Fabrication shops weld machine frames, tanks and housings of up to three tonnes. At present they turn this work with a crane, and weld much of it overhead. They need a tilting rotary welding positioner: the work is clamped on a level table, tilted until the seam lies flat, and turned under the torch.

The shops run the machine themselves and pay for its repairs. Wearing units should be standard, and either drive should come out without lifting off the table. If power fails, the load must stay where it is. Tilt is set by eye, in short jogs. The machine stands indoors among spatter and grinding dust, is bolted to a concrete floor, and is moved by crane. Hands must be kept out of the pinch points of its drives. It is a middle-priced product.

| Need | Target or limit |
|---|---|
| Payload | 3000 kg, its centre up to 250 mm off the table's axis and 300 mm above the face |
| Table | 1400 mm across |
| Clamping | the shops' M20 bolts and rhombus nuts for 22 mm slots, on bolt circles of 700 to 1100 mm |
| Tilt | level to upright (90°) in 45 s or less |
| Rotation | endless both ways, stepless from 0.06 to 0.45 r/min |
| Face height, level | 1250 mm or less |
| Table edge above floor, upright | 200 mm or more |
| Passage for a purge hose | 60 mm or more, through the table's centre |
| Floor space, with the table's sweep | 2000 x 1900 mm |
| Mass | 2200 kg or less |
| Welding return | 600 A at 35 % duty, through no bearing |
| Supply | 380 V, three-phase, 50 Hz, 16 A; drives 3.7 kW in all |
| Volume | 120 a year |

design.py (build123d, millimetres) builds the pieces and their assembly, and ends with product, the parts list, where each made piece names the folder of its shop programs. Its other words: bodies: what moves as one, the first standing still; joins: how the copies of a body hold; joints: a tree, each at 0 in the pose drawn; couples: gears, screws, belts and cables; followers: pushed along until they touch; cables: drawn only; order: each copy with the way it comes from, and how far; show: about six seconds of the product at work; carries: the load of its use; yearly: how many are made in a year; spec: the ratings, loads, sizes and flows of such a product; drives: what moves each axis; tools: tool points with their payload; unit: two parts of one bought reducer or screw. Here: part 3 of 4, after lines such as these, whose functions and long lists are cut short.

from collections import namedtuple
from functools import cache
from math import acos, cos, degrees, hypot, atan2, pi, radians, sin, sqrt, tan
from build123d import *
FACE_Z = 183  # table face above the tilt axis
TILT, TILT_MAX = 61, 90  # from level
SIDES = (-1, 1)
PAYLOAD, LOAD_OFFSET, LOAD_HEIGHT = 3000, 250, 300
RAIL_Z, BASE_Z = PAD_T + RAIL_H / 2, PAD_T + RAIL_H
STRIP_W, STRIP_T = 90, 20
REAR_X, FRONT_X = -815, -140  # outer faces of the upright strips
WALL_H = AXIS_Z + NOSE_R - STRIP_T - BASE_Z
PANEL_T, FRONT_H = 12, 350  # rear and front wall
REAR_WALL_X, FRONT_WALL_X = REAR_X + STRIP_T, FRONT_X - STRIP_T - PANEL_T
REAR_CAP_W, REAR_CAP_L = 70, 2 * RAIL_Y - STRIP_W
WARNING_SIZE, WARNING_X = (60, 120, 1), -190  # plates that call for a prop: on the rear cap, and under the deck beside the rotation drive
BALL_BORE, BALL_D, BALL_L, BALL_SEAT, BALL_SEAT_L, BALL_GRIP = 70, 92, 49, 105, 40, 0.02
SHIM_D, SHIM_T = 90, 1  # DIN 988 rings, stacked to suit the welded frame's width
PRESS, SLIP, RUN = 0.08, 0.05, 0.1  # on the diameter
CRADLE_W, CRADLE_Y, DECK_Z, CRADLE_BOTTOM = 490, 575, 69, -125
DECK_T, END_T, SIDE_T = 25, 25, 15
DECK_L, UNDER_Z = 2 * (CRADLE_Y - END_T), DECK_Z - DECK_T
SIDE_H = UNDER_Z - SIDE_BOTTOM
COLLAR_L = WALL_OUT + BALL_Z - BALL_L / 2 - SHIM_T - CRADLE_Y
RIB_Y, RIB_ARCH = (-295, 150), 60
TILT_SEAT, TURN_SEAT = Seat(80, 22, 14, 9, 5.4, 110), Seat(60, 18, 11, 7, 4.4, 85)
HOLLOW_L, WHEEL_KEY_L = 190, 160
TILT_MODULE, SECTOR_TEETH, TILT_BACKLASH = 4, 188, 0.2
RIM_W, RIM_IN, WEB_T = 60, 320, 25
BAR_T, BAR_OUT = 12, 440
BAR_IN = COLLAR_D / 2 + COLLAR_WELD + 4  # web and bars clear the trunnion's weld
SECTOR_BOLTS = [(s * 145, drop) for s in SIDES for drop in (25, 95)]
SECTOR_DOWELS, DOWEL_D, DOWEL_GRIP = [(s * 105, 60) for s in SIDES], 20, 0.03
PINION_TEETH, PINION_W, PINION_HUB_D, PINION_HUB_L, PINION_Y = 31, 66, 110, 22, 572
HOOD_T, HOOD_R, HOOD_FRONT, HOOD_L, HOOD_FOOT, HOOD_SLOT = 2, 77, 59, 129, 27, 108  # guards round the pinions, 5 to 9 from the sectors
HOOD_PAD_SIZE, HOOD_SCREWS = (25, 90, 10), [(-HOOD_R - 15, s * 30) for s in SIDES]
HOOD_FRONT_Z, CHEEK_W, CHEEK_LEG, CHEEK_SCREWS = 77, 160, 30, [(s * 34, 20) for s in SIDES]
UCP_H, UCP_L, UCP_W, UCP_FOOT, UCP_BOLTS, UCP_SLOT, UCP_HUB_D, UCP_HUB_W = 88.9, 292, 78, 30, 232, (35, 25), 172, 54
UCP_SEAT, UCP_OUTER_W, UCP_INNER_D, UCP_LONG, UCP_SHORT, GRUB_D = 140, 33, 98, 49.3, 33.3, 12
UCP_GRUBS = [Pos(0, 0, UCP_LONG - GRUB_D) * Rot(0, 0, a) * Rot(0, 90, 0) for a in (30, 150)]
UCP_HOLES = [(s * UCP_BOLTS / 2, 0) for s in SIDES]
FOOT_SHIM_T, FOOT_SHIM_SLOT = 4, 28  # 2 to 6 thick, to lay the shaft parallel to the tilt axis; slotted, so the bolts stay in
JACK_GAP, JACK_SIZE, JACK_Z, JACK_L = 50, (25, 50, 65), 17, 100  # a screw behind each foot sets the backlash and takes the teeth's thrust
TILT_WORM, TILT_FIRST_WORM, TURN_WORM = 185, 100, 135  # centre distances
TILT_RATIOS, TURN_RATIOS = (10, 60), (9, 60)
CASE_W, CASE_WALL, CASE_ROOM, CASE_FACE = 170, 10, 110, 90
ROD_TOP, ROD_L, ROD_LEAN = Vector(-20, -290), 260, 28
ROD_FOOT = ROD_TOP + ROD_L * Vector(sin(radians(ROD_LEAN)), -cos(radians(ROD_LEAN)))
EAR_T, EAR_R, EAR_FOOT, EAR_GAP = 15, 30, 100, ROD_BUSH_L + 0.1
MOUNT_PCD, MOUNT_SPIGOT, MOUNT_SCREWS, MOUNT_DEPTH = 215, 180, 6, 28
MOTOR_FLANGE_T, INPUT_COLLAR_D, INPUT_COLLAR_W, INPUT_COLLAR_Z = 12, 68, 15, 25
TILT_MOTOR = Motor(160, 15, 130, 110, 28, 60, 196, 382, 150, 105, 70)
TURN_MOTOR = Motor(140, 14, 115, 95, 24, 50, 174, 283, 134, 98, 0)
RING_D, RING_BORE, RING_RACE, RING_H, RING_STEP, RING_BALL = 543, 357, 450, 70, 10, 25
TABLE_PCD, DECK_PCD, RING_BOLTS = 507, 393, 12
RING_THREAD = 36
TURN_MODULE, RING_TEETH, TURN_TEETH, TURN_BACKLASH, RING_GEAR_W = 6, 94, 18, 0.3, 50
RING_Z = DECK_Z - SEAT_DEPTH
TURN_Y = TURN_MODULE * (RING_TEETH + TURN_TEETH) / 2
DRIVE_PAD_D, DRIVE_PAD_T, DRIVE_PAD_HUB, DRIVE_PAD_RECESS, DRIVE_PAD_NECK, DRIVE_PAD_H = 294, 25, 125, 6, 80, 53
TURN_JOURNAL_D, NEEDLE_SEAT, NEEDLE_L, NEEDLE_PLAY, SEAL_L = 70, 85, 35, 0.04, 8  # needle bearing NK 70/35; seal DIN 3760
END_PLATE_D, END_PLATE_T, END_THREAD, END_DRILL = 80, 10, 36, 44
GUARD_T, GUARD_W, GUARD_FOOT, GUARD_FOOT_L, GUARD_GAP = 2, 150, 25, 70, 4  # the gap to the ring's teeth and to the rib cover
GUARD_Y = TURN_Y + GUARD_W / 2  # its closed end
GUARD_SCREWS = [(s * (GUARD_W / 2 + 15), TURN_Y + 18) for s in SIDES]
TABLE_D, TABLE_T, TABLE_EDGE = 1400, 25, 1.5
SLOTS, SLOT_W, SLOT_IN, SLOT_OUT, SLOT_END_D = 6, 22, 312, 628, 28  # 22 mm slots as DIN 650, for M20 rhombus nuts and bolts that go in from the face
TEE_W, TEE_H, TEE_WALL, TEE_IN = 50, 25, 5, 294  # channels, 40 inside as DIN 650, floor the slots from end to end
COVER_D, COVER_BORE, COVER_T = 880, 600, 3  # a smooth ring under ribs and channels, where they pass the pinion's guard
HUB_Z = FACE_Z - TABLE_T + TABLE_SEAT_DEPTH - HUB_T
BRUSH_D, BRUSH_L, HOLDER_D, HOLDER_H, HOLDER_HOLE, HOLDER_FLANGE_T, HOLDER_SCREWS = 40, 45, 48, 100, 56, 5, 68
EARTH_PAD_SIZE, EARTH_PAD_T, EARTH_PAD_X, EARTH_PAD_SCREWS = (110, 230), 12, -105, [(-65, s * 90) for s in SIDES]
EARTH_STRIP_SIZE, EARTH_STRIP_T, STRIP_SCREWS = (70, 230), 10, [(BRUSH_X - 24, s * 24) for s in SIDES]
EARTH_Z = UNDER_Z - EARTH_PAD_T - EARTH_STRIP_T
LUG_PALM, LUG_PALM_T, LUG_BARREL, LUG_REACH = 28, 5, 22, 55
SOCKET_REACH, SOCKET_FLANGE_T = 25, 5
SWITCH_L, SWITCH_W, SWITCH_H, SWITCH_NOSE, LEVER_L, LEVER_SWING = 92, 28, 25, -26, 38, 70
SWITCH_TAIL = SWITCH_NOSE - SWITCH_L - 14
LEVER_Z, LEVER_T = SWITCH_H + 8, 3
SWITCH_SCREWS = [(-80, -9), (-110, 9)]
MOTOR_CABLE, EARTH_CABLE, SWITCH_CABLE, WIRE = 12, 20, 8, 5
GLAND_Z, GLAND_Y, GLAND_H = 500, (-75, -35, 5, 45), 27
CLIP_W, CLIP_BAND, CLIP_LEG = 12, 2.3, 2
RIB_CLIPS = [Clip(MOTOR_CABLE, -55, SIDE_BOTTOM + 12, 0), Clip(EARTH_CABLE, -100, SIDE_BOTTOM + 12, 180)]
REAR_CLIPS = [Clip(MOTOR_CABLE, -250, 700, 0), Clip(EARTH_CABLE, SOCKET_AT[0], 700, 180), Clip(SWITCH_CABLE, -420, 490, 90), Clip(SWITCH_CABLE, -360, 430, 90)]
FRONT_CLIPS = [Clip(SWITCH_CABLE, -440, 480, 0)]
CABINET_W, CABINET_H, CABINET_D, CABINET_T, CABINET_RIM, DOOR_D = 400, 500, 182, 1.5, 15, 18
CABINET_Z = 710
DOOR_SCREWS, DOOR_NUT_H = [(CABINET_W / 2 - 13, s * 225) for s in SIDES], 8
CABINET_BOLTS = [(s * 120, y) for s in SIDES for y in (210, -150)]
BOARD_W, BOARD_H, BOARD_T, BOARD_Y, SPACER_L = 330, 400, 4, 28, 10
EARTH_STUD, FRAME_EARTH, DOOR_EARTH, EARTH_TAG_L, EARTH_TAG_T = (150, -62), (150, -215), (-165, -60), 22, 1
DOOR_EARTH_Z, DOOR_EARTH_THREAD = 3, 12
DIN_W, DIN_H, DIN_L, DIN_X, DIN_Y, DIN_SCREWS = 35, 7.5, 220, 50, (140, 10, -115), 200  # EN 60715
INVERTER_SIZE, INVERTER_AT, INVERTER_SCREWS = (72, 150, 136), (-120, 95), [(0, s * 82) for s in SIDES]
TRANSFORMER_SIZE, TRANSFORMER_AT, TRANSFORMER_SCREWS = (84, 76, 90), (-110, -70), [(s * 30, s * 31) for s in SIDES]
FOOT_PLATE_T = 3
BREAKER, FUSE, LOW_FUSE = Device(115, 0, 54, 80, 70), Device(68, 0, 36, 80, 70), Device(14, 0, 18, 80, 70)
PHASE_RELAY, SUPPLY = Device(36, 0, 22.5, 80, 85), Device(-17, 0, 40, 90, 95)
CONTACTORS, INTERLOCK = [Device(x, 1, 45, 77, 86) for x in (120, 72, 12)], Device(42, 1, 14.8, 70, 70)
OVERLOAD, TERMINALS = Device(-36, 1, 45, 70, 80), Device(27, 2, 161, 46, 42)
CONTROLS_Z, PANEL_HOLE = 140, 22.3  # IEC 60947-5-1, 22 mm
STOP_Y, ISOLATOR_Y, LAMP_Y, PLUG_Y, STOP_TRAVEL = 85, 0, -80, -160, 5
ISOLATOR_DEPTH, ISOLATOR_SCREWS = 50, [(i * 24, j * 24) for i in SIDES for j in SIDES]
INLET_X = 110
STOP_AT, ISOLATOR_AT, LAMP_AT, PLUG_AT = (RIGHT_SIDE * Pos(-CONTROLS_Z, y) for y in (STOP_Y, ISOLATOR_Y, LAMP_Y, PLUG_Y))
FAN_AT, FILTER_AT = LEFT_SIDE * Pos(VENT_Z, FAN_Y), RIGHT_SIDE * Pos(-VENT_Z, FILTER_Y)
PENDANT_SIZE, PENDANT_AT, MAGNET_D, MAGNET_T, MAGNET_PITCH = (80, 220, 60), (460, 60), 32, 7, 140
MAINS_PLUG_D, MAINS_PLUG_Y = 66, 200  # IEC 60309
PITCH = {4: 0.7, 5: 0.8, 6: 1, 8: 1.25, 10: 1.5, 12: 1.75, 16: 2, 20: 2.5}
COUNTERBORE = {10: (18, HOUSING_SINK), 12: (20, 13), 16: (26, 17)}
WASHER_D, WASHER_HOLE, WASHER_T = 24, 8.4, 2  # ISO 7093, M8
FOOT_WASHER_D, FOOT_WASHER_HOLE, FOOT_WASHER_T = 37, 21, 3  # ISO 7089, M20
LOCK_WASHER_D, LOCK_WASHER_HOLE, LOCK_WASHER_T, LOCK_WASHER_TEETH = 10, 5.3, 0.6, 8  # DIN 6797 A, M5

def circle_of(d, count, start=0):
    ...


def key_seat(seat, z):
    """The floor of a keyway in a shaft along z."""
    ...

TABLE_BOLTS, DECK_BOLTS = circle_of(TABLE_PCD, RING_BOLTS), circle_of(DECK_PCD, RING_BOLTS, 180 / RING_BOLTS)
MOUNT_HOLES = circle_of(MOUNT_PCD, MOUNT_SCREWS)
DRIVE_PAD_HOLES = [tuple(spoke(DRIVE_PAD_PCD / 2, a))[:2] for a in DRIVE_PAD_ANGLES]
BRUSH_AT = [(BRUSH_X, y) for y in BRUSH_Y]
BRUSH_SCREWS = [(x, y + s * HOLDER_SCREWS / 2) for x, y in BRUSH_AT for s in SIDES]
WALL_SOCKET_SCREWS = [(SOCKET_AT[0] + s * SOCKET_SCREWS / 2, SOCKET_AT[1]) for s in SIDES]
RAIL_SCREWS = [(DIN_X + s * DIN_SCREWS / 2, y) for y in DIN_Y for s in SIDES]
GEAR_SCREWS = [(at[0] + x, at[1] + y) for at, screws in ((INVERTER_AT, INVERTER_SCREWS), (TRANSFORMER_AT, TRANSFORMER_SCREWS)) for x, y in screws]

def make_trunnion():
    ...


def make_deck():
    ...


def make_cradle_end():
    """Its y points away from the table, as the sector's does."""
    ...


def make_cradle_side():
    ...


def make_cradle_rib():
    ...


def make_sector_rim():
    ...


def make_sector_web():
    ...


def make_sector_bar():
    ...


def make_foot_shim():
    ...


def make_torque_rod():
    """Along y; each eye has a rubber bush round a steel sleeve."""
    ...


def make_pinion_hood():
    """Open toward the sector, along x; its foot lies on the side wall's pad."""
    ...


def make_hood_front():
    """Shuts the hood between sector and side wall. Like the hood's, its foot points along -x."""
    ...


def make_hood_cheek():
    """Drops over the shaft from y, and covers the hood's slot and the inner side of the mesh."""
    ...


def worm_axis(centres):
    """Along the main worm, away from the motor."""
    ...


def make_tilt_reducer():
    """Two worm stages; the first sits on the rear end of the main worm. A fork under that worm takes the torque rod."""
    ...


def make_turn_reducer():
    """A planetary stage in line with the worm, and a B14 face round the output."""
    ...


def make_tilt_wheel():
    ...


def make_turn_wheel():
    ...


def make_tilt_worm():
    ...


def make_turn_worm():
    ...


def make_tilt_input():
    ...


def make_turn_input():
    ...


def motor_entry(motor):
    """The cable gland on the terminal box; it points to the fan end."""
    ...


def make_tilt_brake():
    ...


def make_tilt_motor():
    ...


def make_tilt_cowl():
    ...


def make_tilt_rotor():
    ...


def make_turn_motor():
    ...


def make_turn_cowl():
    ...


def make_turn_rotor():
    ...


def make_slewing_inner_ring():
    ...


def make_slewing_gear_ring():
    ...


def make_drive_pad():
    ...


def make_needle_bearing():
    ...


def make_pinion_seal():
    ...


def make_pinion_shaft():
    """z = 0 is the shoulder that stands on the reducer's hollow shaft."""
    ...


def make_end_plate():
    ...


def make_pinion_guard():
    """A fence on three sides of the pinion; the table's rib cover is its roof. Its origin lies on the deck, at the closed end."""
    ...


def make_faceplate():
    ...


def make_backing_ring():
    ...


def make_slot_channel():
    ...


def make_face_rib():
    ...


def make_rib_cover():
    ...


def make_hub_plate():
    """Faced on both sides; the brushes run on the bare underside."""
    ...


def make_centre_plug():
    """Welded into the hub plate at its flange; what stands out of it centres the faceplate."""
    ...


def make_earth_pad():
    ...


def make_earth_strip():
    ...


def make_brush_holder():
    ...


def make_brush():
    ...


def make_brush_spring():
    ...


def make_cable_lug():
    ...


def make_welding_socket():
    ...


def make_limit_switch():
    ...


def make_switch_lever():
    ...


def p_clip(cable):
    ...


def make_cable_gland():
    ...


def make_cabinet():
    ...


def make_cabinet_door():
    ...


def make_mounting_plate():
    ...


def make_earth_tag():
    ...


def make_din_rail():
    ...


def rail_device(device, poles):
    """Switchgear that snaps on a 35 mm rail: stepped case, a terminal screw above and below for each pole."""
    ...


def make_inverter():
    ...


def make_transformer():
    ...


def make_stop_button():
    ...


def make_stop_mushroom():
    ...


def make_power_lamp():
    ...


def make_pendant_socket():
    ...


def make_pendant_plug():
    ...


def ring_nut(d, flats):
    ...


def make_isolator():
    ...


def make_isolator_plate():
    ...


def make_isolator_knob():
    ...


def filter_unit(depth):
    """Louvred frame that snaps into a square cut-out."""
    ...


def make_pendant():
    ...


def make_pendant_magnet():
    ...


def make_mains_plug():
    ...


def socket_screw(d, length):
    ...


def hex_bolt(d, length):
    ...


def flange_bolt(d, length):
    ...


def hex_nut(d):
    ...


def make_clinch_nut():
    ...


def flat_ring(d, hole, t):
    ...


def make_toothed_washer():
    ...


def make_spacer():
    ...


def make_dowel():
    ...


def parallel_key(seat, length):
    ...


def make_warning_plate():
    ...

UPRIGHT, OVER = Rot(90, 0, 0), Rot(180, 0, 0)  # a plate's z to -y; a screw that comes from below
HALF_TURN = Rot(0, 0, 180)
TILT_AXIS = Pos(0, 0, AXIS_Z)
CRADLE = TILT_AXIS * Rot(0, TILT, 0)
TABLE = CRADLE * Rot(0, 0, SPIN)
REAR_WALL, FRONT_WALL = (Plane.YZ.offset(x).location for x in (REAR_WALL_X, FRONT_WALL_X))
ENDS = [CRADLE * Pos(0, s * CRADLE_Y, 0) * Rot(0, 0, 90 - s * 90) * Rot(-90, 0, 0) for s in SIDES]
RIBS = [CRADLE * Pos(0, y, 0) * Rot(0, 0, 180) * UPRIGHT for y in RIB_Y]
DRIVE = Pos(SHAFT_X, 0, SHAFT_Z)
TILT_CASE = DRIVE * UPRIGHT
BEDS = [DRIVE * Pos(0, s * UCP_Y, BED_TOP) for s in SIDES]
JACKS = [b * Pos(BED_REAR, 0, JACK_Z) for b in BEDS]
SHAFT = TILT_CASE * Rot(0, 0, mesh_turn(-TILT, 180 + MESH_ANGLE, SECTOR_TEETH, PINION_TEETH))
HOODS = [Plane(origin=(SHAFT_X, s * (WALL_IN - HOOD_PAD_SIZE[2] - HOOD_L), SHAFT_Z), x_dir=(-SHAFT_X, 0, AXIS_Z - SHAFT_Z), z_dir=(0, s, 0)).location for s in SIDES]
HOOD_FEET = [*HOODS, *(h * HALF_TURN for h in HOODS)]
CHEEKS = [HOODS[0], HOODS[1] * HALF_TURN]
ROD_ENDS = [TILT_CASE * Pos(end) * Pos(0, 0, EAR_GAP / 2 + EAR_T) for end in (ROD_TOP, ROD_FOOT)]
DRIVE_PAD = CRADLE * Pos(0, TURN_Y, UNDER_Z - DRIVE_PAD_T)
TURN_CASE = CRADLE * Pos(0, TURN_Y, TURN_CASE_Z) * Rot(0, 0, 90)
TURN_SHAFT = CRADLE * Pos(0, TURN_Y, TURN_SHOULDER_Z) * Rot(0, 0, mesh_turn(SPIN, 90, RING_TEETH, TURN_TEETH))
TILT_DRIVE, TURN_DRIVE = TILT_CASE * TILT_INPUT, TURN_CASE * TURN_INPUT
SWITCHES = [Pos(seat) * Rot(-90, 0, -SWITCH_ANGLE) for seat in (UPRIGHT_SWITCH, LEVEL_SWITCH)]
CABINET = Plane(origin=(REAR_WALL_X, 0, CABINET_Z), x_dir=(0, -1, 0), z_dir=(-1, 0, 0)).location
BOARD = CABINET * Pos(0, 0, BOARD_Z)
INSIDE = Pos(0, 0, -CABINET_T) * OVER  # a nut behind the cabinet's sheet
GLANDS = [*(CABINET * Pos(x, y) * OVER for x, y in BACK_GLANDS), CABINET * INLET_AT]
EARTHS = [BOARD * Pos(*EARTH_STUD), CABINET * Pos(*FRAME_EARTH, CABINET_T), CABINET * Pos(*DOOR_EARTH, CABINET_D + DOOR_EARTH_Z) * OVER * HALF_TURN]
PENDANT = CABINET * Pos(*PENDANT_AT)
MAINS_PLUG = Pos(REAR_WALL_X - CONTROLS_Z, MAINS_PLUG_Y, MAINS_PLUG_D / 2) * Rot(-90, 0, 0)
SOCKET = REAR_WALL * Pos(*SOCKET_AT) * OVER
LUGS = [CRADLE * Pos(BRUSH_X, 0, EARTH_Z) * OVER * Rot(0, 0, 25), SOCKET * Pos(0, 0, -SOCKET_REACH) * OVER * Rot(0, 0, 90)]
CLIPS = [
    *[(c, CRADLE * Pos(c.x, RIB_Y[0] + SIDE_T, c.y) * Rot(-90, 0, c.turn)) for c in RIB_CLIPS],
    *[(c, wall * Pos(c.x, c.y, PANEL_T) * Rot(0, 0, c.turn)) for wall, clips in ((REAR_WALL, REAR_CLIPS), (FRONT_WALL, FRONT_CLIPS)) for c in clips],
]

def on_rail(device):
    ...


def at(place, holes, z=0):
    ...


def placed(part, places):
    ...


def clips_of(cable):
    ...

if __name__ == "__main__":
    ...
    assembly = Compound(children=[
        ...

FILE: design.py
        *placed(flat_ring(FOOT_WASHER_D, FOOT_WASHER_HOLE, FOOT_WASHER_T), [p for b in BEDS for p in at(b, UCP_HOLES, FOOT_SHIM_T + UCP_FOOT)]),  # Bearing washer
        *placed(hex_bolt(20, 60), [p for b in BEDS for p in at(b, UCP_HOLES, FOOT_SHIM_T + UCP_FOOT + FOOT_WASHER_T)]),  # Bearing bolt
        *placed(hex_bolt(16, JACK_L), [j * Pos(JACK_GAP - JACK_L, 0) * Rot(0, -90, 0) for j in JACKS]),  # Jack screw
        *placed(hex_nut(16), [j * Pos(-JACK_SIZE[0], 0) * Rot(0, -90, 0) for j in JACKS]),  # Jack nut
        *placed(make_pinion_hood(), HOODS),  # Pinion hood
        *placed(make_hood_front(), [h * HALF_TURN for h in HOODS]),  # Hood front
        *placed(socket_screw(6, 10), [p * OVER for h in HOOD_FEET for p in at(h, HOOD_SCREWS, HOOD_L - HOOD_T)]),  # Hood screw
        *placed(make_hood_cheek(), CHEEKS),  # Hood cheek
        *placed(make_clinch_nut(), [c * Pos(x, HOOD_R - HOOD_T, z) * UPRIGHT for c in CHEEKS for x, z in CHEEK_SCREWS]),  # Clinch nut
        *placed(socket_screw(5, 6), [c * Pos(x, HOOD_R + HOOD_T, z) * UPRIGHT * OVER for c in CHEEKS for x, z in CHEEK_SCREWS]),  # Cheek screw
        *placed(make_foot_shim(), [b * Pos(0, 0, FOOT_SHIM_T / 2) * Rot(0, 0, 90 - s * 90) for b, s in zip(BEDS, SIDES)]),  # Foot shim
        TILT_CASE * make_tilt_reducer(),  # Tilt reducer-1
        SHAFT * make_tilt_wheel(),  # Tilt wheel-1
        TILT_CASE * worm_axis(TILT_WORM) * make_tilt_worm(),  # Tilt worm-1
        TILT_DRIVE * make_tilt_input(),  # Tilt input-1
        TILT_DRIVE * make_tilt_motor(),  # Tilt motor-1
        TILT_DRIVE * make_tilt_cowl(),  # Tilt cowl-1
        TILT_DRIVE * make_tilt_brake(),  # Tilt brake-1
        TILT_DRIVE * make_tilt_rotor(),  # Tilt rotor-1
        TILT_CASE * Pos(ROD_FOOT) * Rot(0, 0, ROD_LEAN) * make_torque_rod(),  # Torque rod-1
        *placed(hex_bolt(16, 100), ROD_ENDS),  # Rod bolt
        *placed(hex_nut(16), [end * Pos(0, 0, -EAR_GAP - 2 * EAR_T) * OVER for end in ROD_ENDS]),  # Rod nut
        *placed(flange_bolt(8, 25), [p for drive, m in ((TILT_DRIVE, TILT_MOTOR), (TURN_DRIVE, TURN_MOTOR)) for p in at(drive, circle_of(m.bolts, 4, 45), MOTOR_FLANGE_T)]),  # Motor bolt

        CRADLE * Pos(0, 0, DECK_Z) * make_deck(),  # Deck-1
        *placed(make_cradle_end(), ENDS),  # Cradle end
        *placed(make_cradle_side(), [CRADLE * Plane.YZ.offset(s * (CRADLE_W - SIDE_T) / 2 - SIDE_T / 2).location * Pos(0, UNDER_Z - SIDE_H / 2) for s in SIDES]),  # Cradle side
        *placed(make_cradle_rib(), RIBS),  # Cradle rib
        *placed(make_trunnion(), ENDS),  # Trunnion
        *placed(flat_ring(SHIM_D, BALL_BORE + RUN, SHIM_T), [e * Pos(0, 0, COLLAR_L) for e in ENDS]),  # Thrust shim
        *placed(make_sector_rim(), ENDS),  # Sector rim
        *placed(make_sector_web(), ENDS),  # Sector web
        *placed(make_sector_bar(), [e * Pos(s * (BAR_IN + BAR_OUT) / 2, 0) for e in ENDS for s in SIDES]),  # Sector bar
        *placed(make_dowel(), [p for e in ENDS for p in at(e, SECTOR_DOWELS, -END_T)]),  # Sector dowel
        *placed(hex_bolt(16, 50), [p for e in ENDS for p in at(e, SECTOR_BOLTS, WEB_T)]),  # Sector bolt

        DRIVE_PAD * make_drive_pad(),  # Drive pad-1
        DRIVE_PAD * Pos(0, 0, DRIVE_PAD_H - SEAL_L) * make_needle_bearing(),  # Needle bearing-1
        DRIVE_PAD * Pos(0, 0, DRIVE_PAD_H) * make_pinion_seal(),  # Pinion seal-1
        TURN_CASE * make_turn_reducer(),  # Turn reducer-1
        TURN_SHAFT * Pos(0, 0, -HOLLOW_L / 2) * make_turn_wheel(),  # Turn wheel-1
        TURN_CASE * worm_axis(TURN_WORM) * make_turn_worm(),  # Turn worm-1
        TURN_DRIVE * make_turn_input(),  # Turn input-1
        TURN_DRIVE * make_turn_motor(),  # Turn motor-1
        TURN_DRIVE * make_turn_cowl(),  # Turn cowl-1
        TURN_DRIVE * make_turn_rotor(),  # Turn rotor-1
        *placed(socket_screw(12, 35), at(DRIVE_PAD, MOUNT_HOLES, DRIVE_PAD_T - COUNTERBORE[12][1])),  # Reducer screw
        *placed(socket_screw(10, 45), [p * OVER for p in at(DRIVE_PAD, DRIVE_PAD_HOLES)]),  # Drive screw
        TURN_SHAFT * make_pinion_shaft(),  # Pinion shaft-1
        TURN_SHAFT * key_seat(TURN_SEAT, -HOLLOW_L / 2).location * parallel_key(TURN_SEAT, WHEEL_KEY_L),  # Wheel key-1
        TURN_SHAFT * Pos(0, 0, -HOLLOW_L) * OVER * make_end_plate(),  # End plate-1
        TURN_SHAFT * Pos(0, 0, -HOLLOW_L - END_PLATE_T) * OVER * flange_bolt(16, 40),  # End bolt-1
        CRADLE * Pos(0, GUARD_Y, DECK_Z) * make_pinion_guard(),  # Pinion guard-1
        *placed(socket_screw(8, 16), at(CRADLE, GUARD_SCREWS, DECK_Z + GUARD_T)),  # Guard screw
        CRADLE * Pos(0, 0, RING_Z) * make_slewing_inner_ring(),  # Slewing inner ring-1
        TABLE * Pos(0, 0, RING_Z) * make_slewing_gear_ring(),  # Slewing gear ring-1
        *placed(socket_screw(16, 65), at(CRADLE, DECK_BOLTS, RING_Z + RING_H - RING_STEP - COUNTERBORE[16][1])),  # Ring screw

        TABLE * Pos(0, 0, HUB_Z) * make_hub_plate(),  # Hub plate-1
        TABLE * Pos(0, 0, HUB_Z) * make_centre_plug(),  # Centre plug-1
        TABLE * Pos(0, 0, FACE_Z) * make_faceplate(),  # Faceplate-1
        TABLE * Pos(0, 0, FACE_Z - TABLE_T) * make_backing_ring(),  # Backing ring-1
        *placed(make_slot_channel(), [TABLE * Rot(0, 0, 360 * k / SLOTS) * Pos(TEE_IN, 0, FACE_Z - TABLE_T - TEE_H) for k in range(SLOTS)]),  # Slot channel
        *placed(make_face_rib(), [TABLE * Rot(0, 0, 360 * (k + 0.5) / SLOTS) * Pos(TEE_IN, 0, FACE_Z - TABLE_T) for k in range(SLOTS)]),  # Face rib
        TABLE * Pos(0, 0, FACE_Z - TABLE_T - TEE_H - COVER_T) * make_rib_cover(),  # Rib cover-1
        *placed(socket_screw(16, 60), at(TABLE, TABLE_BOLTS, FACE_Z - COUNTERBORE[16][1])),  # Table screw

        CRADLE * Pos(0, 0, UNDER_Z - EARTH_PAD_T) * make_earth_pad(),  # Earth pad-1
        CRADLE * Pos(0, 0, EARTH_Z) * make_earth_strip(),  # Earth strip-1
        *placed(flat_ring(WASHER_D, WASHER_HOLE, WASHER_T), [p * OVER for p in at(CRADLE, EARTH_PAD_SCREWS, UNDER_Z - EARTH_PAD_T)]),  # Pad washer
        *placed(socket_screw(8, 25), [p * OVER for p in at(CRADLE, EARTH_PAD_SCREWS, UNDER_Z - EARTH_PAD_T - WASHER_T)]),  # Pad screw
        *placed(socket_screw(5, 20), [p * OVER for p in at(CRADLE, STRIP_SCREWS, EARTH_Z)]),  # Strip screw
        *placed(make_brush_holder(), at(CRADLE, BRUSH_AT, EARTH_Z)),  # Brush holder
        *placed(make_brush_spring(), at(CRADLE, BRUSH_AT, EARTH_Z)),  # Brush spring
        *placed(make_brush(), at(CRADLE, BRUSH_AT, HUB_Z)),  # Brush
        *placed(socket_screw(6, 12), [p * OVER for p in at(CRADLE, BRUSH_SCREWS, EARTH_Z - HOLDER_FLANGE_T)]),  # Holder screw
        *placed(make_cable_lug(), LUGS),  # Cable lug
        *placed(flange_bolt(10, 20), [p * Pos(0, 0, LUG_PALM_T) for p in LUGS]),  # Lug bolt
        SOCKET * make_welding_socket(),  # Welding socket-1
        *placed(socket_screw(5, 12), [p * OVER for p in at(REAR_WALL, WALL_SOCKET_SCREWS, -SOCKET_FLANGE_T)]),  # Socket screw

        *placed(make_limit_switch(), SWITCHES),  # Limit switch
        *placed(make_switch_lever(), SWITCHES),  # Switch lever
        *placed(socket_screw(4, 30), [p for s in SWITCHES for p in at(s, SWITCH_SCREWS, SWITCH_H)]),  # Switch screw
        *placed(p_clip(MOTOR_CABLE), clips_of(MOTOR_CABLE)),  # Motor cable clip
        *placed(p_clip(EARTH_CABLE), clips_of(EARTH_CABLE)),  # Earth cable clip
        *placed(p_clip(SWITCH_CABLE), clips_of(SWITCH_CABLE)),  # Switch cable clip
        *placed(socket_screw(5, 10), [p * Pos(c.cable / 2 + 8, 0, CLIP_LEG) for c, p in CLIPS]),  # Clip screw
        *placed(make_cable_gland(), GLANDS),  # Cable gland
        *placed(ring_nut(20, 26), [g * INSIDE for g in GLANDS]),  # Gland nut

        CABINET * make_cabinet(),  # Cabinet-1
        CABINET * Pos(0, 0, CABINET_D) * make_cabinet_door(),  # Cabinet door-1
        *placed(socket_screw(6, 25), at(CABINET, DOOR_SCREWS, CABINET_D + DOOR_D)),  # Door screw
        BOARD * make_mounting_plate(),  # Mounting plate-1
        *placed(make_spacer(), at(CABINET, CABINET_BOLTS, CABINET_T)),  # Spacer
        *placed(hex_bolt(10, 40), at(BOARD, CABINET_BOLTS)),  # Cabinet bolt
        *placed(hex_nut(10), [p * OVER for p in at(CABINET, CABINET_BOLTS, -PANEL_T)]),  # Cabinet nut
        *placed(make_din_rail(), at(BOARD, [(DIN_X, y) for y in DIN_Y])),  # DIN rail
        *placed(socket_screw(4, 8), at(BOARD, RAIL_SCREWS, 1) + at(BOARD, GEAR_SCREWS, FOOT_PLATE_T)),  # Plate screw
        *placed(make_earth_tag(), EARTHS),  # Earth tag
        *placed(make_toothed_washer(), [e * Pos(0, 0, EARTH_TAG_T) for e in EARTHS]),  # Toothed washer
        *placed(socket_screw(5, 12), [e * Pos(0, 0, EARTH_TAG_T + LOCK_WASHER_T) for e in EARTHS]),  # Earth screw
        BOARD * Pos(*EARTH_STUD, -BOARD_T) * OVER * hex_nut(5),  # Earth nut-1
        BOARD * Pos(*INVERTER_AT) * make_inverter(),  # Inverter-1
        BOARD * Pos(*TRANSFORMER_AT) * make_transformer(),  # Transformer-1
        on_rail(BREAKER) * rail_device(BREAKER, 3),  # Main breaker-1
        on_rail(FUSE) * rail_device(FUSE, 2),  # Control breaker-1
        on_rail(LOW_FUSE) * rail_device(LOW_FUSE, 1),  # Secondary breaker-1
        on_rail(PHASE_RELAY) * rail_device(PHASE_RELAY, 3),  # Phase relay-1
        on_rail(SUPPLY) * rail_device(SUPPLY, 4),  # Brake supply-1
        *placed(rail_device(CONTACTORS[0], 5), map(on_rail, CONTACTORS)),  # Contactor
        on_rail(INTERLOCK) * rail_device(INTERLOCK, 1),  # Contactor interlock-1
        on_rail(OVERLOAD) * rail_device(OVERLOAD, 4),  # Overload relay-1
        on_rail(TERMINALS) * rail_device(TERMINALS, 26),  # Terminal row-1
        CABINET * STOP_AT * make_stop_button(),  # Stop button-1
        CABINET * STOP_AT * make_stop_mushroom(),  # Stop mushroom-1
        CABINET * LAMP_AT * make_power_lamp(),  # Power lamp-1
        CABINET * PLUG_AT * make_pendant_socket(),  # Pendant socket-1
        CABINET * STOP_AT * INSIDE * ring_nut(22, 27),  # Stop nut-1
        CABINET * LAMP_AT * INSIDE * ring_nut(22, 27),  # Lamp nut-1
        CABINET * PLUG_AT * INSIDE * ring_nut(22, 27),  # Socket nut-1
        CABINET * ISOLATOR_AT * make_isolator(),  # Isolator-1
        CABINET * ISOLATOR_AT * make_isolator_plate(),  # Isolator plate-1

        CABINET * ISOLATOR_AT * make_isolator_knob(),  # Isolator knob-1
        *placed(socket_screw(4, 16), at(CABINET * ISOLATOR_AT, ISOLATOR_SCREWS, 6)),  # Isolator screw
        CABINET * FAN_AT * filter_unit(38),  # Filter fan-1
        CABINET * FILTER_AT * filter_unit(12),  # Outlet filter-1
        CABINET * PLUG_AT * Pos(0, 0, 3) * make_pendant_plug(),  # Pendant plug-1
        PENDANT * make_pendant(),  # Pendant-1
        *placed(make_pendant_magnet(), at(PENDANT, [(0, s * MAGNET_PITCH / 2) for s in SIDES])),  # Pendant magnet
        MAINS_PLUG * make_mains_plug(),  # Mains plug-1
        *placed(make_warning_plate(), [Pos(REAR_X + REAR_CAP_W / 2, 0, BASE_Z + WALL_H + STRIP_T), CRADLE * Pos(WARNING_X, TURN_Y, UNDER_Z) * OVER]),  # Warning plate
    ])


# ================================================================ product

BLUE, YELLOW_FILM, BRIGHT, BLACKENED, ZINC = "#1455aa paint", "#d9b356 paint", "bright steel", "blackened steel", "zinc steel"
S235, S355, C45, CRMO = "mild steel S235", "structural steel S355", "steel C45", "alloy steel 42CrMo4"
MILL_SCALE, GREY, PALE, BLACK, RED = "blackened steel", "#8a9099 paint", "#d9dad5 plastic", "black plastic", "#c0281e plastic"
EAST, WEST, FAR, NEAR, ABOVE, BELOW = Vector(1, 0, 0), Vector(-1, 0, 0), Vector(0, 1, 0), Vector(0, -1, 0), Vector(0, 0, 1), Vector(0, 0, -1)


def point(place, *where):
    return [round(v, 3) for v in (place * Pos(*where or (0, 0, 0))).position]


def way(place, toward=ABOVE):
    return [round(v, 5) for v in (place * Pos(toward)).position - place.position]


def all_of(name, count=1, first=1):
    return [f"{name}-{k}" for k in range(first, first + count)]


def one(*names, k=1):
    return [f"{name}-{k}" for name in names]


def made(material, finish, *names):
    return {name: {"folder": name.lower().replace(" ", "_"), "material": material, "finish": finish} for name in names}


def unit(title, **parts):
    """The pieces of one bought unit: material, finish, grams and threads of each."""
    return {name.replace("_", " "): {"bought": title, "material": material, "finish": finish, "grams": grams, **({"threads": threads} if threads else {})}
            for name, (material, finish, grams, *threads) in parts.items()}


def threads(d, holes, start, end, pitch=None, male=False):
    return [{"male": male, "d": d, "pitch": pitch or PITCH[d], "from": [round(x, 3), round(y, 3), start], "to": [round(x, 3), round(y, 3), end]} for x, y in holes]


def locking_bolt(name, d, length, grams):
    return unit(f"serrated hex flange bolt M{d} x {length}, class 8.8, DIN 6921", **{name: ("steel, class 8.8", ZINC, grams, *threads(d, CENTRE, 0, -length, male=True))})


def joined(kind, *chains):
    """Each copy of a chain to the next."""
    return [[a, b, kind] for chain in chains for a, b in zip(chain, chain[1:])]


def put(copies, toward=None, travel=100):
    step = {"put": [copies] if isinstance(copies, str) else copies}
    return {**step, "from": [round(v, 5) for v in toward], "travel": travel} if toward is not None else step


def thread_in(copies, *moves):
    """For what has no straight way in: the moves from its place outward."""
    return {**put(copies), "path": [[round(v, 3) for v in move] for move in moves]}


def motor_bolts(drive, first):
    return [thread_in(f"Motor bolt-{k}", Vector(way(drive)) * 26, Vector(way(drive, FAR)) * 200 * s) for k, s in enumerate((1, 1, -1, -1), first)]


def earth_point(k, toward):
    return [put(copy, toward, 200) for copy in one("Earth tag", "Toothed washer", "Earth screw", k=k)]


def group(name, *steps):
    return {"group": name, "steps": list(steps)}


def hinge(name, on, moves, place, **more):
    return {"name": name, "type": "hinge", "on": on, "moves": moves, "at": point(place), "axis": way(place), **more}


def run(body, place, cable, *corners):
    """A cable's way along straight lines, rounded at each corner to a little over three diameters."""
    corners = [Vector(c) for c in corners]
    heads = [(b - a).normalized() for a, b in zip(corners, corners[1:])]
    stops = [(corners[0], heads[0])]
    for corner, before, after in zip(corners[1:], heads, heads[1:]):
        setback = 3.2 * cable * tan(radians(before.get_angle(after)) / 2)
        stops += [(corner - before * setback, before), (corner + after * setback, after)]
    stops.append((corners[-1], heads[-1]))
    return [[body, point(place, *p), way(place, head)] for k, (p, head) in enumerate(stops) if k == 0 or (p - stops[k - 1][0]).length > 1]


def cable(d, *runs, finish="black rubber"):
    return {"d": d, "finish": finish, "through": [stop for stops in runs for stop in stops]}


def slack(hanger):
    """A free loop on its way over the cross shaft, through its belly and up to its hanger: 850 long, for a span of 725 at most."""
    # Nothing holds it at these points: it hangs free from clip to hanger
    return [["frame", [x, hanger.x, z], way(Rot(0, -fall, 0), WEST)] for x, z, fall in ((-320, 715, 20), (-510, 645, 0), (-705, 775, 0))]


def to_terminals(d, gland, *corners):
    """The last run of a cable: through its gland in the rear wall and up to the terminal row."""
    y, x = GLAND_Y[gland], REAR_WALL_X - TERMINAL_DEPTH
    return run("frame", Pos(), d, *corners, (GLAND_FRONT, y, GLAND_Z), (x, y, GLAND_Z), (x, y, CABINET_Z + TERMINALS_FOOT))


def terminal(device, side, x=0):
    """On the mounting plate: where a wire meets the device's upper (1) or lower (-1) row."""
    end = Vector(device.x + x, DIN_Y[device.rail] + side * device.h / 2, WIRE_Z if device != TERMINALS else TERMINAL_WIRE_Z)
    return [end, end + Vector(0, side * WIRE_TURN)]


def bundle(start, *more, finish="#2a2d33 plastic"):
    """A bundle of single cores in the cabinet."""
    *between, end = more
    return cable(WIRE, run("frame", BOARD, WIRE, *start, *between, *reversed(end)), finish=finish)


def dive(end, height):
    return Vector(end[-1].X, end[-1].Y, height), end


def bridge(start, end, height):
    """A wire that crosses over the switchgear."""
    return bundle(start, dive(start, height)[0], *dive(end, height))


def behind(place, depth, y=0):
    """Where a wire meets a device in the cabinet's side."""
    return [Vector(point(BOARD.inverse() * CABINET * place, 0, y, -z)) for z in (depth, depth + WIRE_TURN)]


def block_end(at, size, side, x=0):
    end = Vector(at[0] + x, at[1] + side * (size[1] / 2 - 3), WIRE_Z)
    return [end, end + Vector(0, side * WIRE_TURN)]


def clip_height(d):
    return d / 2 + CLIP_BAND


def flange_threads(motor):
    return threads(8, circle_of(motor.bolts, 4, 45), 0, -motor.lip - 2)


NORMAL = Vector(way(CRADLE))
RIB_FACE, REAR_FACE, FRONT_FACE = RIB_Y[0] + SIDE_T, REAR_WALL_X + PANEL_T, FRONT_WALL_X + PANEL_T
GLAND_FRONT, TERMINAL_DEPTH, TERMINAL_WIRE_Z, WIRE_Z, WIRE_TURN = REAR_FACE + 70, 45, 20, 36, 18
TILT_ENTRY, TURN_ENTRY = Vector(point(TILT_DRIVE, *motor_entry(TILT_MOTOR))), Vector(point(CRADLE.inverse() * TURN_DRIVE, *motor_entry(TURN_MOTOR)))
SWITCH_ENDS = [[point(s, x, 0, SWITCH_H / 2) for x in (SWITCH_TAIL + 11, SWITCH_TAIL - reach)] for s, reach in zip(SWITCHES, (40, 160))]
LUG_ENDS = [point(CRADLE.inverse() * LUGS[0], x, 0, LUG_BARREL / 2) for x in (LUG_REACH, LUG_REACH + 75)]
WALL_TOP = BASE_Z + FRONT_H
TERMINALS_FOOT, EARTH_GREEN = DIN_Y[2] - TERMINALS.h / 2, "#7ab22e plastic"
MAIN, FORWARD, REVERSE = CONTACTORS
(MOTOR_CLIP, EARTH_CLIP), (MOTOR_HANGER, EARTH_HANGER, LEVEL_CLIP, SPAN_CLIP), (UPRIGHT_CLIP,) = RIB_CLIPS, REAR_CLIPS, FRONT_CLIPS

TILT_REDUCER = one("Tilt reducer", "Tilt wheel", "Tilt worm", "Tilt input")
TURN_REDUCER = one("Turn reducer", "Turn wheel", "Turn worm", "Turn input")
FACE_BARS = all_of("Slot channel", SLOTS) + all_of("Face rib", SLOTS)
DRIVE_SCREWS = all_of("Drive screw", len(DRIVE_PAD_HOLES))
RAIL_GEAR = {
    1: one("Main breaker", "Control breaker", "Secondary breaker", "Phase relay", "Brake supply"),
    2: all_of("Contactor", 3) + one("Contactor interlock", "Overload relay"),
    3: one("Terminal row"),
}
PAIRS = list(zip((1, 2), (NEAR, FAR)))  # copy number and the side it lies on
CENTRE, OUT_OF_FRAME, OFF_THE_WALL = [(0, 0)], ABOVE * 700, EAST * 80
PANEL_NUT = ("PA6", BLACK, 2, *threads(22, CENTRE, 0, 5, 1.5))
TAG_ENDS = [Vector(point(BOARD.inverse() * e, -EARTH_TAG_L, 0, WIRE / 2 + 1)) for e in EARTHS]

product = {
    "name": "Tilting rotary welding positioner, 3 t",
    "yearly": 120,
    "pieces": {
        **made(S355, BLUE, "Rail", "Lifting lug", "Deck", "Cradle end", "Cradle side", "Cradle rib", "Sector web", "Stop plate"),
        **made(S235, BLUE, "Anchor pad", "Rail nose", "Rail end", "Cross channel", "Side wall", "Rear strip", "Front strip", "Top strip", "Rear wall",
               "Rear cap", "Front wall", "Bearing plate", "Bearing pad", "Jack block", "Rod lug", "Switch arm", "Switch bracket", "Hood pad", "Sector bar",
               "Backing ring", "Slot channel", "Face rib", "Rib cover"),
        **made(C45, BLUE, "Trunnion housing", "Trunnion plug", "Trunnion", "Drive pad"),
        **made(CRMO, BLUE, "Sector rim"),
        **made(C45, BRIGHT, "Cross shaft"),
        **made(C45, BLACKENED, "End plate"),
        **made(CRMO, BLACKENED, "Tilt pinion", "Pinion shaft"),
        "Faceplate": {**made(S355, YELLOW_FILM, "Faceplate")["Faceplate"], "inside": MILL_SCALE},  # a thin anti-rust lacquer; the slots stay dark from the stress relief
        **made(S355, BRIGHT, "Hub plate", "Centre plug"),
        **made("steel DC01", BLUE, "Pinion guard", "Pinion hood", "Hood front", "Hood cheek"),
        **made(S235, BRIGHT, "Foot shim"),
        **made("phenolic laminate", "#7a4a24 plastic", "Earth pad"),
        **made("copper", "copper", "Earth strip"),
        **made("galvanised steel DX51D", ZINC, "Mounting plate"),

        **unit("shaft-mounted double worm reducer 100/185, 600:1, self-locking, 4000 N m, hollow shaft 80, input IEC 100 B14",
               Tilt_reducer=("cast iron", BLUE, 90000), Tilt_wheel=("phosphor bronze", "bronze", 34000), Tilt_worm=("steel", BRIGHT, 8500),
               Tilt_input=("steel", BRIGHT, 1500)),
        **unit("torque rod with two rubber-bushed eyes, 260 centres, for M16 bolts, 60 kN", Torque_rod=("steel", "black paint", 2400)),
        **unit("IEC induction brake motor 100L B14, 2.2 kW, 1430 rpm, 400 V 5 A, spring brake 32 N m 24 V",
               Tilt_motor=("aluminium", BLUE, 16000, *flange_threads(TILT_MOTOR)), Tilt_cowl=("steel", BLUE, 700), Tilt_brake=("steel", ZINC, 4200),
               Tilt_rotor=("steel", BRIGHT, 5500)),
        **unit("planetary and worm reducer 135, 540:1, self-locking, 1700 N m, hollow shaft 60, input IEC 90 B14",
               Turn_reducer=("cast iron", BLUE, 44000, *threads(12, [(y, x) for x, y in MOUNT_HOLES], CASE_FACE, CASE_FACE - MOUNT_DEPTH)),
               Turn_wheel=("phosphor bronze", "bronze", 16500), Turn_worm=("steel", BRIGHT, 4500), Turn_input=("steel", BRIGHT, 400)),
        **unit("inverter-duty induction motor, IEC 90L B14, 1.5 kW, 1420 rpm, 400 V 3.5 A",
               Turn_motor=("aluminium", BLUE, 13200, *flange_threads(TURN_MOTOR)), Turn_cowl=("steel", BLUE, 450), Turn_rotor=("steel", BRIGHT, 1350)),
        **unit("four-point ball slewing ring bearing 011.25.450, sealed, outer gear module 6 x 94, drilled for 12 bolts",
               Slewing_inner_ring=(CRMO, BLACKENED, 26000), Slewing_gear_ring=(CRMO, BLACKENED, 34000, *threads(16, TABLE_BOLTS, RING_H, RING_H - RING_THREAD))),
        **unit("pillow block UCP216 in ductile iron, shaft 80, 88.9 high, bolts 232 apart, locked by two grub screws",
               Bearing_housing=("ductile iron", "green paint", 6200), Bearing_outer_ring=("bearing steel 100Cr6 with rubber seals", BRIGHT, 1400),
               Bearing_inner_ring=("bearing steel 100Cr6", BRIGHT, 1400,
                                   *[{"male": False, "d": GRUB_D, "pitch": PITCH[GRUB_D], "from": point(p, 0, 0, TILT_SEAT.d / 2), "to": point(p, 0, 0, UCP_INNER_D / 2)}
                                     for p in UCP_GRUBS])),
        **unit("spherical plain bearing GE 70 ES-2RS, 70 x 105 x 49, sealed, 315 kN",
               Spherical_outer_ring=("bearing steel 100Cr6", BLACKENED, 780), Spherical_inner_ring=("bearing steel 100Cr6", BLACKENED, 770)),
        **unit("needle roller bearing NK 70/35, 70 x 85 x 35, 150 kN static, packed with grease", Needle_bearing=("bearing steel 100Cr6", BRIGHT, 370)),
        **unit("rotary shaft seal 70 x 85 x 8, type A, nbr", Pinion_seal=("rubber NBR", "black rubber", 30)),
        **unit("parallel key DIN6885 A 22 x 14 x 80, steel C45", Pinion_key=(C45, BRIGHT, 182)),
        **unit("parallel key DIN6885 A 22 x 14 x 160, steel C45", Middle_key=(C45, BRIGHT, 375)),
        **unit("parallel key DIN6885 A 18 x 11 x 160, steel C45", Wheel_key=(C45, BRIGHT, 242)),
        **unit("hardened dowel pin 20 m6 x 50, steel, ISO 8734", Sector_dowel=("hardened steel, 60 HRC", BLUE, 122)),
        **unit("shim ring 70 x 90 x 1, steel, DIN 988", Thrust_shim=("spring steel", BRIGHT, 20)),
        **locking_bolt("End_bolt", 16, 40, 108), **locking_bolt("Motor_bolt", 8, 25, 19), **locking_bolt("Lug_bolt", 10, 20, 27),
        **unit("straight cone-head grease nipple M6", Grease_nipple=("steel", BLUE, 3, *threads(6, CENTRE, 0, -5.5, male=True))),
        **unit("wide steel washer ISO 7093, 8.4 x 24 x 2", Pad_washer=("steel", ZINC, 6)),
        **unit("steel spacer sleeve 20 x 10.5 x 10", Spacer=("steel", ZINC, 18)),
        **unit("engraved warning plate 60 x 120 x 1, self-adhesive: take the load off and prop the table before loosening this drive",
               Warning_plate=("aluminium", "#e8c11c paint", 19)),

        **unit("welding earth brush 400 A, copper-graphite 40 x 45, in a flanged holder with braid and spring, 0.6 N/mm, 120 mm free",
               Brush_holder=("brass", "brass", 580), Brush_spring=("stainless steel 304", BRIGHT, 25), Brush=("copper-graphite", "#5b4036 plastic", 285)),
        **unit("tinned copper cable lug 120 mm2, M10", Cable_lug=("copper", "tin", 70)),
        **unit("welding cable panel socket 95-120, 600 A, EN 60974-12",
               Welding_socket=("brass in PA6", BLACK, 210, *threads(10, CENTRE, -SOCKET_REACH, 18 - SOCKET_REACH))),
        **unit("roller lever limit switch, 1 NO + 1 NC, 250 V 5 A, IP65, with return spring, trips at 20 degrees, lever set on its spindle",
               Limit_switch=("zinc", "#1d3f78 paint", 140), Switch_lever=("steel", BLACKENED, 25)),
        **unit("HDPE pipe 90 x 3.5, 393 long", Shaft_sleeve=("HDPE", BLACK, 355)),
        **unit("rubber-lined P-clip 12", Motor_cable_clip=("steel", ZINC, 9)),
        **unit("rubber-lined P-clip 20", Earth_cable_clip=("steel", ZINC, 12)),
        **unit("rubber-lined P-clip 8", Switch_cable_clip=("steel", ZINC, 7)),
        **unit("cable gland M20 x 1.5, cable 7 to 13 mm, nylon, IP68", Cable_gland=("PA6", BLACK, 11, *threads(20, CENTRE, 0, -9, 1.5, True))),
        **unit("gland locknut M20 x 1.5", Gland_nut=("PA6", BLACK, 2, *threads(20, CENTRE, 0, 5, 1.5))),

        **unit("sheet steel wall enclosure 400 x 500 x 200, IP55, door on lift-off hinges",
               Cabinet=("steel", "#d5d6d0 paint", 7000, *threads(6, DOOR_SCREWS, CABINET_D, CABINET_D - DOOR_NUT_H)),
               Cabinet_door=("steel", "#d5d6d0 paint", 2900, *threads(5, [DOOR_EARTH], DOOR_EARTH_Z, DOOR_EARTH_Z + DOOR_EARTH_THREAD))),
        **unit("ring terminal 4 mm2, M5, for the earth wire", Earth_tag=("copper", "tin", 2)),
        **unit("toothed lock washer DIN 6797 A, 5.3 x 10 x 0.6", Toothed_washer=("steel", ZINC, 0.3)),
        **unit("top-hat rail EN 60715, 35 x 7.5 x 220", DIN_rail=("steel", ZINC, 78)),
        **unit("frequency inverter 1.5 kW, 400 V 4.1 A", Inverter=("PC-ABS", "#33373d plastic", 1300)),
        **unit("control transformer 400 V to 24 V, 160 VA", Transformer=("steel and copper", GREY, 2300)),
        **unit("circuit breaker, 3 poles, 400 V C16", Main_breaker=("PA6", PALE, 340)),
        **unit("circuit breaker, 2 poles, 400 V D2", Control_breaker=("PA6", PALE, 230)),
        **unit("circuit breaker, 1 pole, 400 V C6", Secondary_breaker=("PA6", PALE, 115)),
        **unit("phase loss and sequence relay 400 V", Phase_relay=("PA6", PALE, 130)),
        **unit("rail power supply 400 V to 24 V DC 2.5 A", Brake_supply=("PC-ABS", GREY, 350)),
        **unit("contactor, 3 poles + 1 NO + 1 NC, 400 V 18 A AC-3, coil 24 V", Contactor=("PA6", "#4a4e55 plastic", 330)),
        **unit("mechanical interlock for a reversing pair of contactors", Contactor_interlock=("PA6", BLACK, 70)),
        **unit("thermal overload relay 400 V, 4 to 6 A, with NC trip contact", Overload_relay=("PA6", "#4a4e55 plastic", 130)),
        **unit("row of 26 rail terminals 4 mm2, 800 V 32 A, with earth terminals", Terminal_row=("brass in PA6", "#9aa0a6 plastic", 260)),
        **unit("latching emergency stop mushroom button, 22 mm, 2 NC, 250 V 6 A", Stop_button=("PA6", "#e8c11c plastic", 45, *threads(22, CENTRE, 0, -15, 1.5, True)),
               Stop_mushroom=("PA6", RED, 15), Stop_nut=PANEL_NUT),
        **unit("LED pilot lamp 22 mm, 24 V 0.5 W", Power_lamp=("PC", "#2f9e44 plastic", 20, *threads(22, CENTRE, 0, -15, 1.5, True)), Lamp_nut=PANEL_NUT),
        **unit("round keyed panel socket, 12 poles, 250 V 5 A",
               Pendant_socket=("zinc", "chrome", 35, *threads(22, CENTRE, 0, -15, 1.5, True), *threads(22, CENTRE, 3, 15, 1, True)), Socket_nut=PANEL_NUT),
        **unit("round keyed cable plug, 12 poles, 250 V 5 A", Pendant_plug=("zinc", "chrome", 50, *threads(22, CENTRE, 0, 12, 1))),
        **unit("rotary isolator switch, 3 poles, 400 V 25 A, padlockable",
               Isolator=("PA6", BLACK, 150, *threads(4, ISOLATOR_SCREWS, -CABINET_T, -CABINET_T - 12)), Isolator_plate=("PA6", "#e8c11c plastic", 25),
               Isolator_knob=("PA6", RED, 25)),
        **unit("filter fan 24 V 4 W, snap-in, cut-out 92, IP54", Filter_fan=("ABS", PALE, 250)),
        **unit("outlet filter, snap-in, cut-out 92, IP54", Outlet_filter=("ABS", PALE, 70)),
        **unit("hand pendant 24 V, six push buttons, speed potentiometer and emergency stop", Pendant=("ABS", "#e8c11c plastic", 570)),
        **unit("industrial mains plug IEC 60309, 3P + N + E, 400 V 16 A", Mains_plug=("PA6", RED, 190)),

        # Set, grub, sector, reducer and drive screws and the rod's nuts go in with threadlocker; ring and table screws are oiled and torqued to 200 N m.
        "Housing screw": {"bought": "ISO4762 M10x40", "finish": BLUE},
        "Set screw": {"bought": "ISO4026 M10x10"},
        "Grub screw": {"bought": "ISO4026 M12x12"},
        "Bearing bolt": {"bought": "ISO4017 M20x60"},
        "Bearing washer": {"bought": "ISO7089 M20"},
        "Jack screw": {"bought": "ISO4017 M16x100"},
        "Jack nut": {"bought": "ISO4032 M16"},
        "Rod bolt": {"bought": "ISO4017 M16x100"},
        "Rod nut": {"bought": "ISO4032 M16"},
        "Hood screw": {"bought": "ISO4762 M6x10"},
        "Cheek screw": {"bought": "ISO4762 M5x6"},
        "Clinch nut": {"bought": "CLINCH M5"},
        "Sector bolt": {"bought": "ISO4017 M16x50", "finish": BLUE},
        "Reducer screw": {"bought": "ISO4762 M12x35"},
        "Drive screw": {"bought": "ISO4762 M10x45"},
        "Guard screw": {"bought": "ISO4762 M8x16"},
        "Ring screw": {"bought": "ISO4762 M16x65"},
        "Table screw": {"bought": "ISO4762 M16x60", "finish": BLACKENED},
        "Pad screw": {"bought": "ISO4762 M8x25"},
        "Holder screw": {"bought": "ISO4762 M6x12"},
        "Strip screw": {"bought": "ISO4762 M5x20"},
        "Socket screw": {"bought": "ISO4762 M5x12"},
        "Switch screw": {"bought": "ISO4762 M4x30"},
        "Clip screw": {"bought": "ISO4762 M5x10"},
        "Cabinet bolt": {"bought": "ISO4017 M10x40"},
        "Cabinet nut": {"bought": "ISO4032 M10", "finish": BLUE},
        "Plate screw": {"bought": "ISO4762 M4x8"},
        "Pendant magnet": {"bought": f"MAGNET {MAGNET_D}x{MAGNET_T}"},
        "Earth screw": {"bought": "ISO4762 M5x12", "finish": "brass"},
        "Earth nut": {"bought": "ISO4032 M5", "finish": "brass"},
        "Door screw": {"bought": "ISO4762 M6x25"},
        "Isolator screw": {"bought": "ISO4762 M4x16"},
    },
    "bodies": {
        "frame": one("Side wall"),
        "cradle": [
            *one("Deck", "Drive pad", "Needle bearing", "Pinion seal", "Turn reducer", "Turn motor", "Turn cowl", "Pinion guard", "Slewing inner ring", "Earth pad", "Earth strip",
                 "Cable lug", "Lug bolt", "Motor cable clip", "Earth cable clip"),
            *(copy for name in ("Cradle end", "Cradle side", "Cradle rib", "Trunnion", "Sector rim", "Sector web", "Guard screw", "Pad washer", "Pad screw",
                                "Brush holder", "Brush spring", "Brush", "Clip screw", "Strip screw", "Thrust shim", "Spherical inner ring") for copy in all_of(name, 2)),
            *all_of("Sector bar", 4), *all_of("Sector dowel", 4), *all_of("Sector bolt", 8), *all_of("Reducer screw", MOUNT_SCREWS), *all_of("Motor bolt", 4, 5),
            *all_of("Ring screw", RING_BOLTS), *all_of("Holder screw", 4), *DRIVE_SCREWS, *all_of("Grease nipple", 2, 3), "Warning plate-2",
        ],
        "table": [*one("Faceplate", "Slewing gear ring", "Hub plate", "Centre plug", "Backing ring", "Rib cover"), *FACE_BARS, *all_of("Table screw", RING_BOLTS)],
        "cross shaft": [*one("Cross shaft", "Tilt wheel", "Middle key"), *all_of("Shaft sleeve", 2),
                        *(copy for name in ("Tilt pinion", "Pinion key", "Set screw", "Bearing inner ring") for copy in all_of(name, 2)), *all_of("Grub screw", 4)],
        "tilt worm": one("Tilt worm"),
        "tilt rotor": one("Tilt rotor", "Tilt input"),
        "pinion shaft": one("Pinion shaft", "Turn wheel", "End plate", "End bolt", "Wheel key"),
        "turn worm": one("Turn worm"),
        "turn rotor": one("Turn rotor", "Turn input"),
        "upright lever": ["Switch lever-1"],
        "level lever": ["Switch lever-2"],
        "stop mushroom": one("Stop mushroom"),
        "isolator knob": one("Isolator knob"),
    },
    "joins": [
        # MAG fillet welds throughout, and a groove weld round each trunnion's stub; the C45 trunnions and the 42CrMo4 sector rims are preheated.
        *(join for k in (1, 2) for join in joined(
            "weld",
            one("Rail nose", "Rail", "Side wall", "Top strip", k=k), *([f"Hood pad-{n}", f"Side wall-{k}"] for n in (k, k + 2)),
            one("Rail end", "Rail", "Rear strip", "Side wall", "Front strip", "Rail", k=k),
            *([pad, f"Rail-{k}"] for pad in all_of("Anchor pad", 3, 3 * k - 2)), *([channel, f"Rail-{k}"] for channel in all_of("Cross channel", 4)),
            all_of("Cross channel", 2, 2 * k - 1),
            *([lug, f"Side wall-{k}"] for lug in all_of("Lifting lug", 2, 2 * k - 1)),
            ["Rear wall-1", f"Side wall-{k}", "Front wall-1", f"Bearing plate-{k}", "Rear wall-1"], ["Cross channel-2", f"Bearing plate-{k}"],
            ["Front wall-1", *one("Stop plate", "Bearing pad", "Bearing plate", k=k)], one("Jack block", "Bearing pad", k=k), [f"Rod lug-{k}", "Cross channel-3"],
            ["Rear cap-1", f"Top strip-{k}", f"Rear strip-{k}"],
            [f"Trunnion-{k}", f"Cradle end-{k}", "Deck-1", f"Cradle side-{k}", "Cradle end-1"], ["Cradle end-2", f"Cradle side-{k}"],
            ["Cradle side-1", f"Cradle rib-{k}", "Cradle side-2"], ["Deck-1", f"Cradle rib-{k}"],
            one("Sector rim", "Sector web", k=k), *([f"Sector rim-{k}", bar, f"Sector web-{k}"] for bar in all_of("Sector bar", 2, 2 * k - 1)),
        )),
        *joined("weld", ["Cross channel-1", "Rear wall-1", "Rear cap-1"], ["Cross channel-3", "Front wall-1"],
                one("Switch arm", "Front wall"), one("Switch bracket", "Side wall"),
                one("Centre plug", "Hub plate"), one("Backing ring", "Faceplate"), *([bar, "Faceplate-1"] for bar in FACE_BARS),
                *([rib, "Rib cover-1"] for rib in all_of("Face rib", SLOTS))),
        *joined("press", *(chain for k in (1, 2) for chain in (one("Spherical outer ring", "Trunnion housing", "Trunnion plug", k=k), one("Spherical inner ring", "Trunnion", k=k))),
                one("Needle bearing", "Drive pad", "Pinion seal"),
                *([f"{pin}-{k}", f"{seat}-{(k + 1) // 2}"] for k in range(1, 5) for pin, seat in (("Sector dowel", "Cradle end"), ("Clinch nut", "Pinion hood")))),
        *joined("snap", *([device, f"DIN rail-{k}"] for k, devices in RAIL_GEAR.items() for device in devices), one("Filter fan", "Cabinet", "Outlet filter")),
        *joined("rests", ["Shaft sleeve-1", "Cross shaft-1", "Shaft sleeve-2"]),
        *joined("glue", ["Pendant magnet-1", "Pendant-1", "Pendant magnet-2"], ["Warning plate-1", "Rear cap-1"], ["Warning plate-2", "Deck-1"]),
        *joined("magnet", ["Pendant magnet-1", "Rear wall-1", "Pendant magnet-2"]),
    ],
    "joints": [
        hinge("tilt", "frame", "cradle", TILT_AXIS * Rot(-90, 0, 0), range=[-TILT, TILT_MAX - TILT]),
        hinge("rotation", "cradle", "table", CRADLE * Pos(0, 0, RING_Z + RING_H / 2)),
        hinge("cross shaft", "frame", "cross shaft", DRIVE * Rot(-90, 0, 0)),
        hinge("tilt worm", "frame", "tilt worm", TILT_CASE * worm_axis(TILT_WORM)),
        hinge("tilt rotor", "frame", "tilt rotor", TILT_DRIVE),
        hinge("pinion shaft", "cradle", "pinion shaft", TURN_SHAFT),
        hinge("turn worm", "cradle", "turn worm", TURN_CASE * worm_axis(TURN_WORM)),
        hinge("turn rotor", "cradle", "turn rotor", TURN_DRIVE),
        hinge("upright lever", "frame", "upright lever", SWITCHES[0] * Pos(-LEVER_L, 0, LEVER_Z), range=[-LEVER_SWING, 0]),
        hinge("level lever", "frame", "level lever", SWITCHES[1] * Pos(-LEVER_L, 0, LEVER_Z), range=[0, LEVER_SWING]),
        # Both are held by the latch and detent inside their units
        {**hinge("emergency stop", "frame", "stop mushroom", CABINET * STOP_AT, range=[-STOP_TRAVEL, 0], holds_by=one("Stop mushroom", "Stop button")), "type": "slide"},
        hinge("isolator", "frame", "isolator knob", CABINET * ISOLATOR_AT, range=[0, 90], holds_by=one("Isolator knob", "Isolator")),
    ],
    "couples": [
        {"follows": "cross shaft", "drive": "tilt", "ratio": -SECTOR_TEETH / PINION_TEETH, "between": one("Tilt pinion", "Sector rim")},
        {"follows": "tilt worm", "drive": "cross shaft", "ratio": TILT_RATIOS[1], "between": one("Tilt worm", "Tilt wheel"), "unit": True},
        {"follows": "tilt rotor", "drive": "tilt worm", "ratio": TILT_RATIOS[0], "between": one("Tilt input", "Tilt worm"), "unit": True},
        {"follows": "pinion shaft", "drive": "rotation", "ratio": -RING_TEETH / TURN_TEETH, "between": one("Pinion shaft", "Slewing gear ring")},
        {"follows": "turn worm", "drive": "pinion shaft", "ratio": TURN_RATIOS[1], "between": one("Turn worm", "Turn wheel"), "unit": True},
        {"follows": "turn rotor", "drive": "turn worm", "ratio": TURN_RATIOS[0], "between": one("Turn input", "Turn worm"), "unit": True},
    ],
    "followers": [  # each lever is set on its spindle to trip 0.2 degrees of tilt before the end, which the brake needs
        {"joint": "upright lever", "between": ["Switch lever-1", "Sector bar-1"], "toward": 1},
        {"joint": "level lever", "between": ["Switch lever-2", "Sector bar-2"], "toward": -1},
    ],
    "drives": [
        # Tilt: 14.7 N m x 3639 x 0.85 x 0.45 x 0.96 (first worm, self-locking worm, spur pair); the reducer would bear 23300. Load, friction and start ask 17300.
        # Rotation: 10.1 N m x 2820 would give over 11000; the reducer bears 8500 through the needle bearing and the spur pair. Load, friction and start ask 7700.
        # The efficiencies are estimates, and so are the peaks, which the reducers bear for seconds.
        {"joint": "tilt", "by": one("Tilt motor", "Tilt rotor"), "rated": 19500, "peak": 24000, "speed": 2.4, "brake": True},
        {"joint": "rotation", "by": one("Turn motor", "Turn rotor"), "rated": 8000, "peak": 12000, "speed": 3},
    ],
    "tools": [{"on": "Faceplate-1", "at": point(TABLE, 0, LOAD_OFFSET, FACE_Z + LOAD_HEIGHT), "payload_kg": PAYLOAD}],
    "carries": [{"on": one("Faceplate"), "newtons": round(9.81 * PAYLOAD)}],
    # Supply rails:
    #   380 V 3~, 16 A   mains plug, 5 x 2.5 lead, isolator, main breaker C16, phase relay, main contactor (Contactor-1)
    #   24 V AC, 6.5 A   control breaker D2, transformer, secondary breaker C6: lamp, fan and the stop chain
    #   stop chain       both emergency stops, phase relay, the overload relay's NC contact, then the pendant's reset button, bridged by the NO contact of
    #                    Contactor-1; it feeds that contactor's coil and the tilt buttons, so all three contactors drop together and stay out until reset
    #   24 V DC, 2.5 A   brake supply, fed behind Contactor-1, so that the brake closes even if a tilt contactor has welded: tilt brake
    #   earth            terminal row; a wire each to the mounting plate, to cabinet and frame, and to the door; a core in each motor's and switch's cable
    # Loads and inputs:
    #   tilt motor, 5 A (30 A to start)   Contactor-2 or -3, with the mechanical interlock between them, then the overload relay; 7 x 1.5 cable
    #   tilt brake, 1.3 A                 NO contacts of Contactor-2 and -3 in parallel; two cores of the same cable
    #   coils of Contactor-2 and -3       each through its pendant button, its limit switch (3 x 0.75 cable) and the other's NC contact
    #   turn motor, 3.5 A                 inverter, fed behind Contactor-1, 5 to 50 Hz; screened 4 x 1.5 cable with a free loop to the cradle
    #   pendant                           stop, reset, tilt buttons and inverter inputs; 12 x 0.5 lead
    #   welding return, 600 A at 35 %     the hub plate's faced underside, two brushes, earth strip, 120 mm2 cable, socket; it passes no bearing
    "cables": [
        cable(MOTOR_CABLE, run("frame", CABINET, MOTOR_CABLE, point(CABINET.inverse() * MAINS_PLUG), (INLET_X, MAINS_PLUG_D / 2 - CABINET_Z, CONTROLS_Z),
                               (INLET_X, ISOLATOR_Y - 14, CONTROLS_Z), point(ISOLATOR_AT, 0, -14, -CABINET_T - ISOLATOR_DEPTH))),
        cable(MOTOR_CABLE, to_terminals(MOTOR_CABLE, 3, TILT_ENTRY - FAR * 20, TILT_ENTRY + FAR * 50, (GLAND_FRONT, TILT_ENTRY.Y + 50, TILT_ENTRY.Z))),
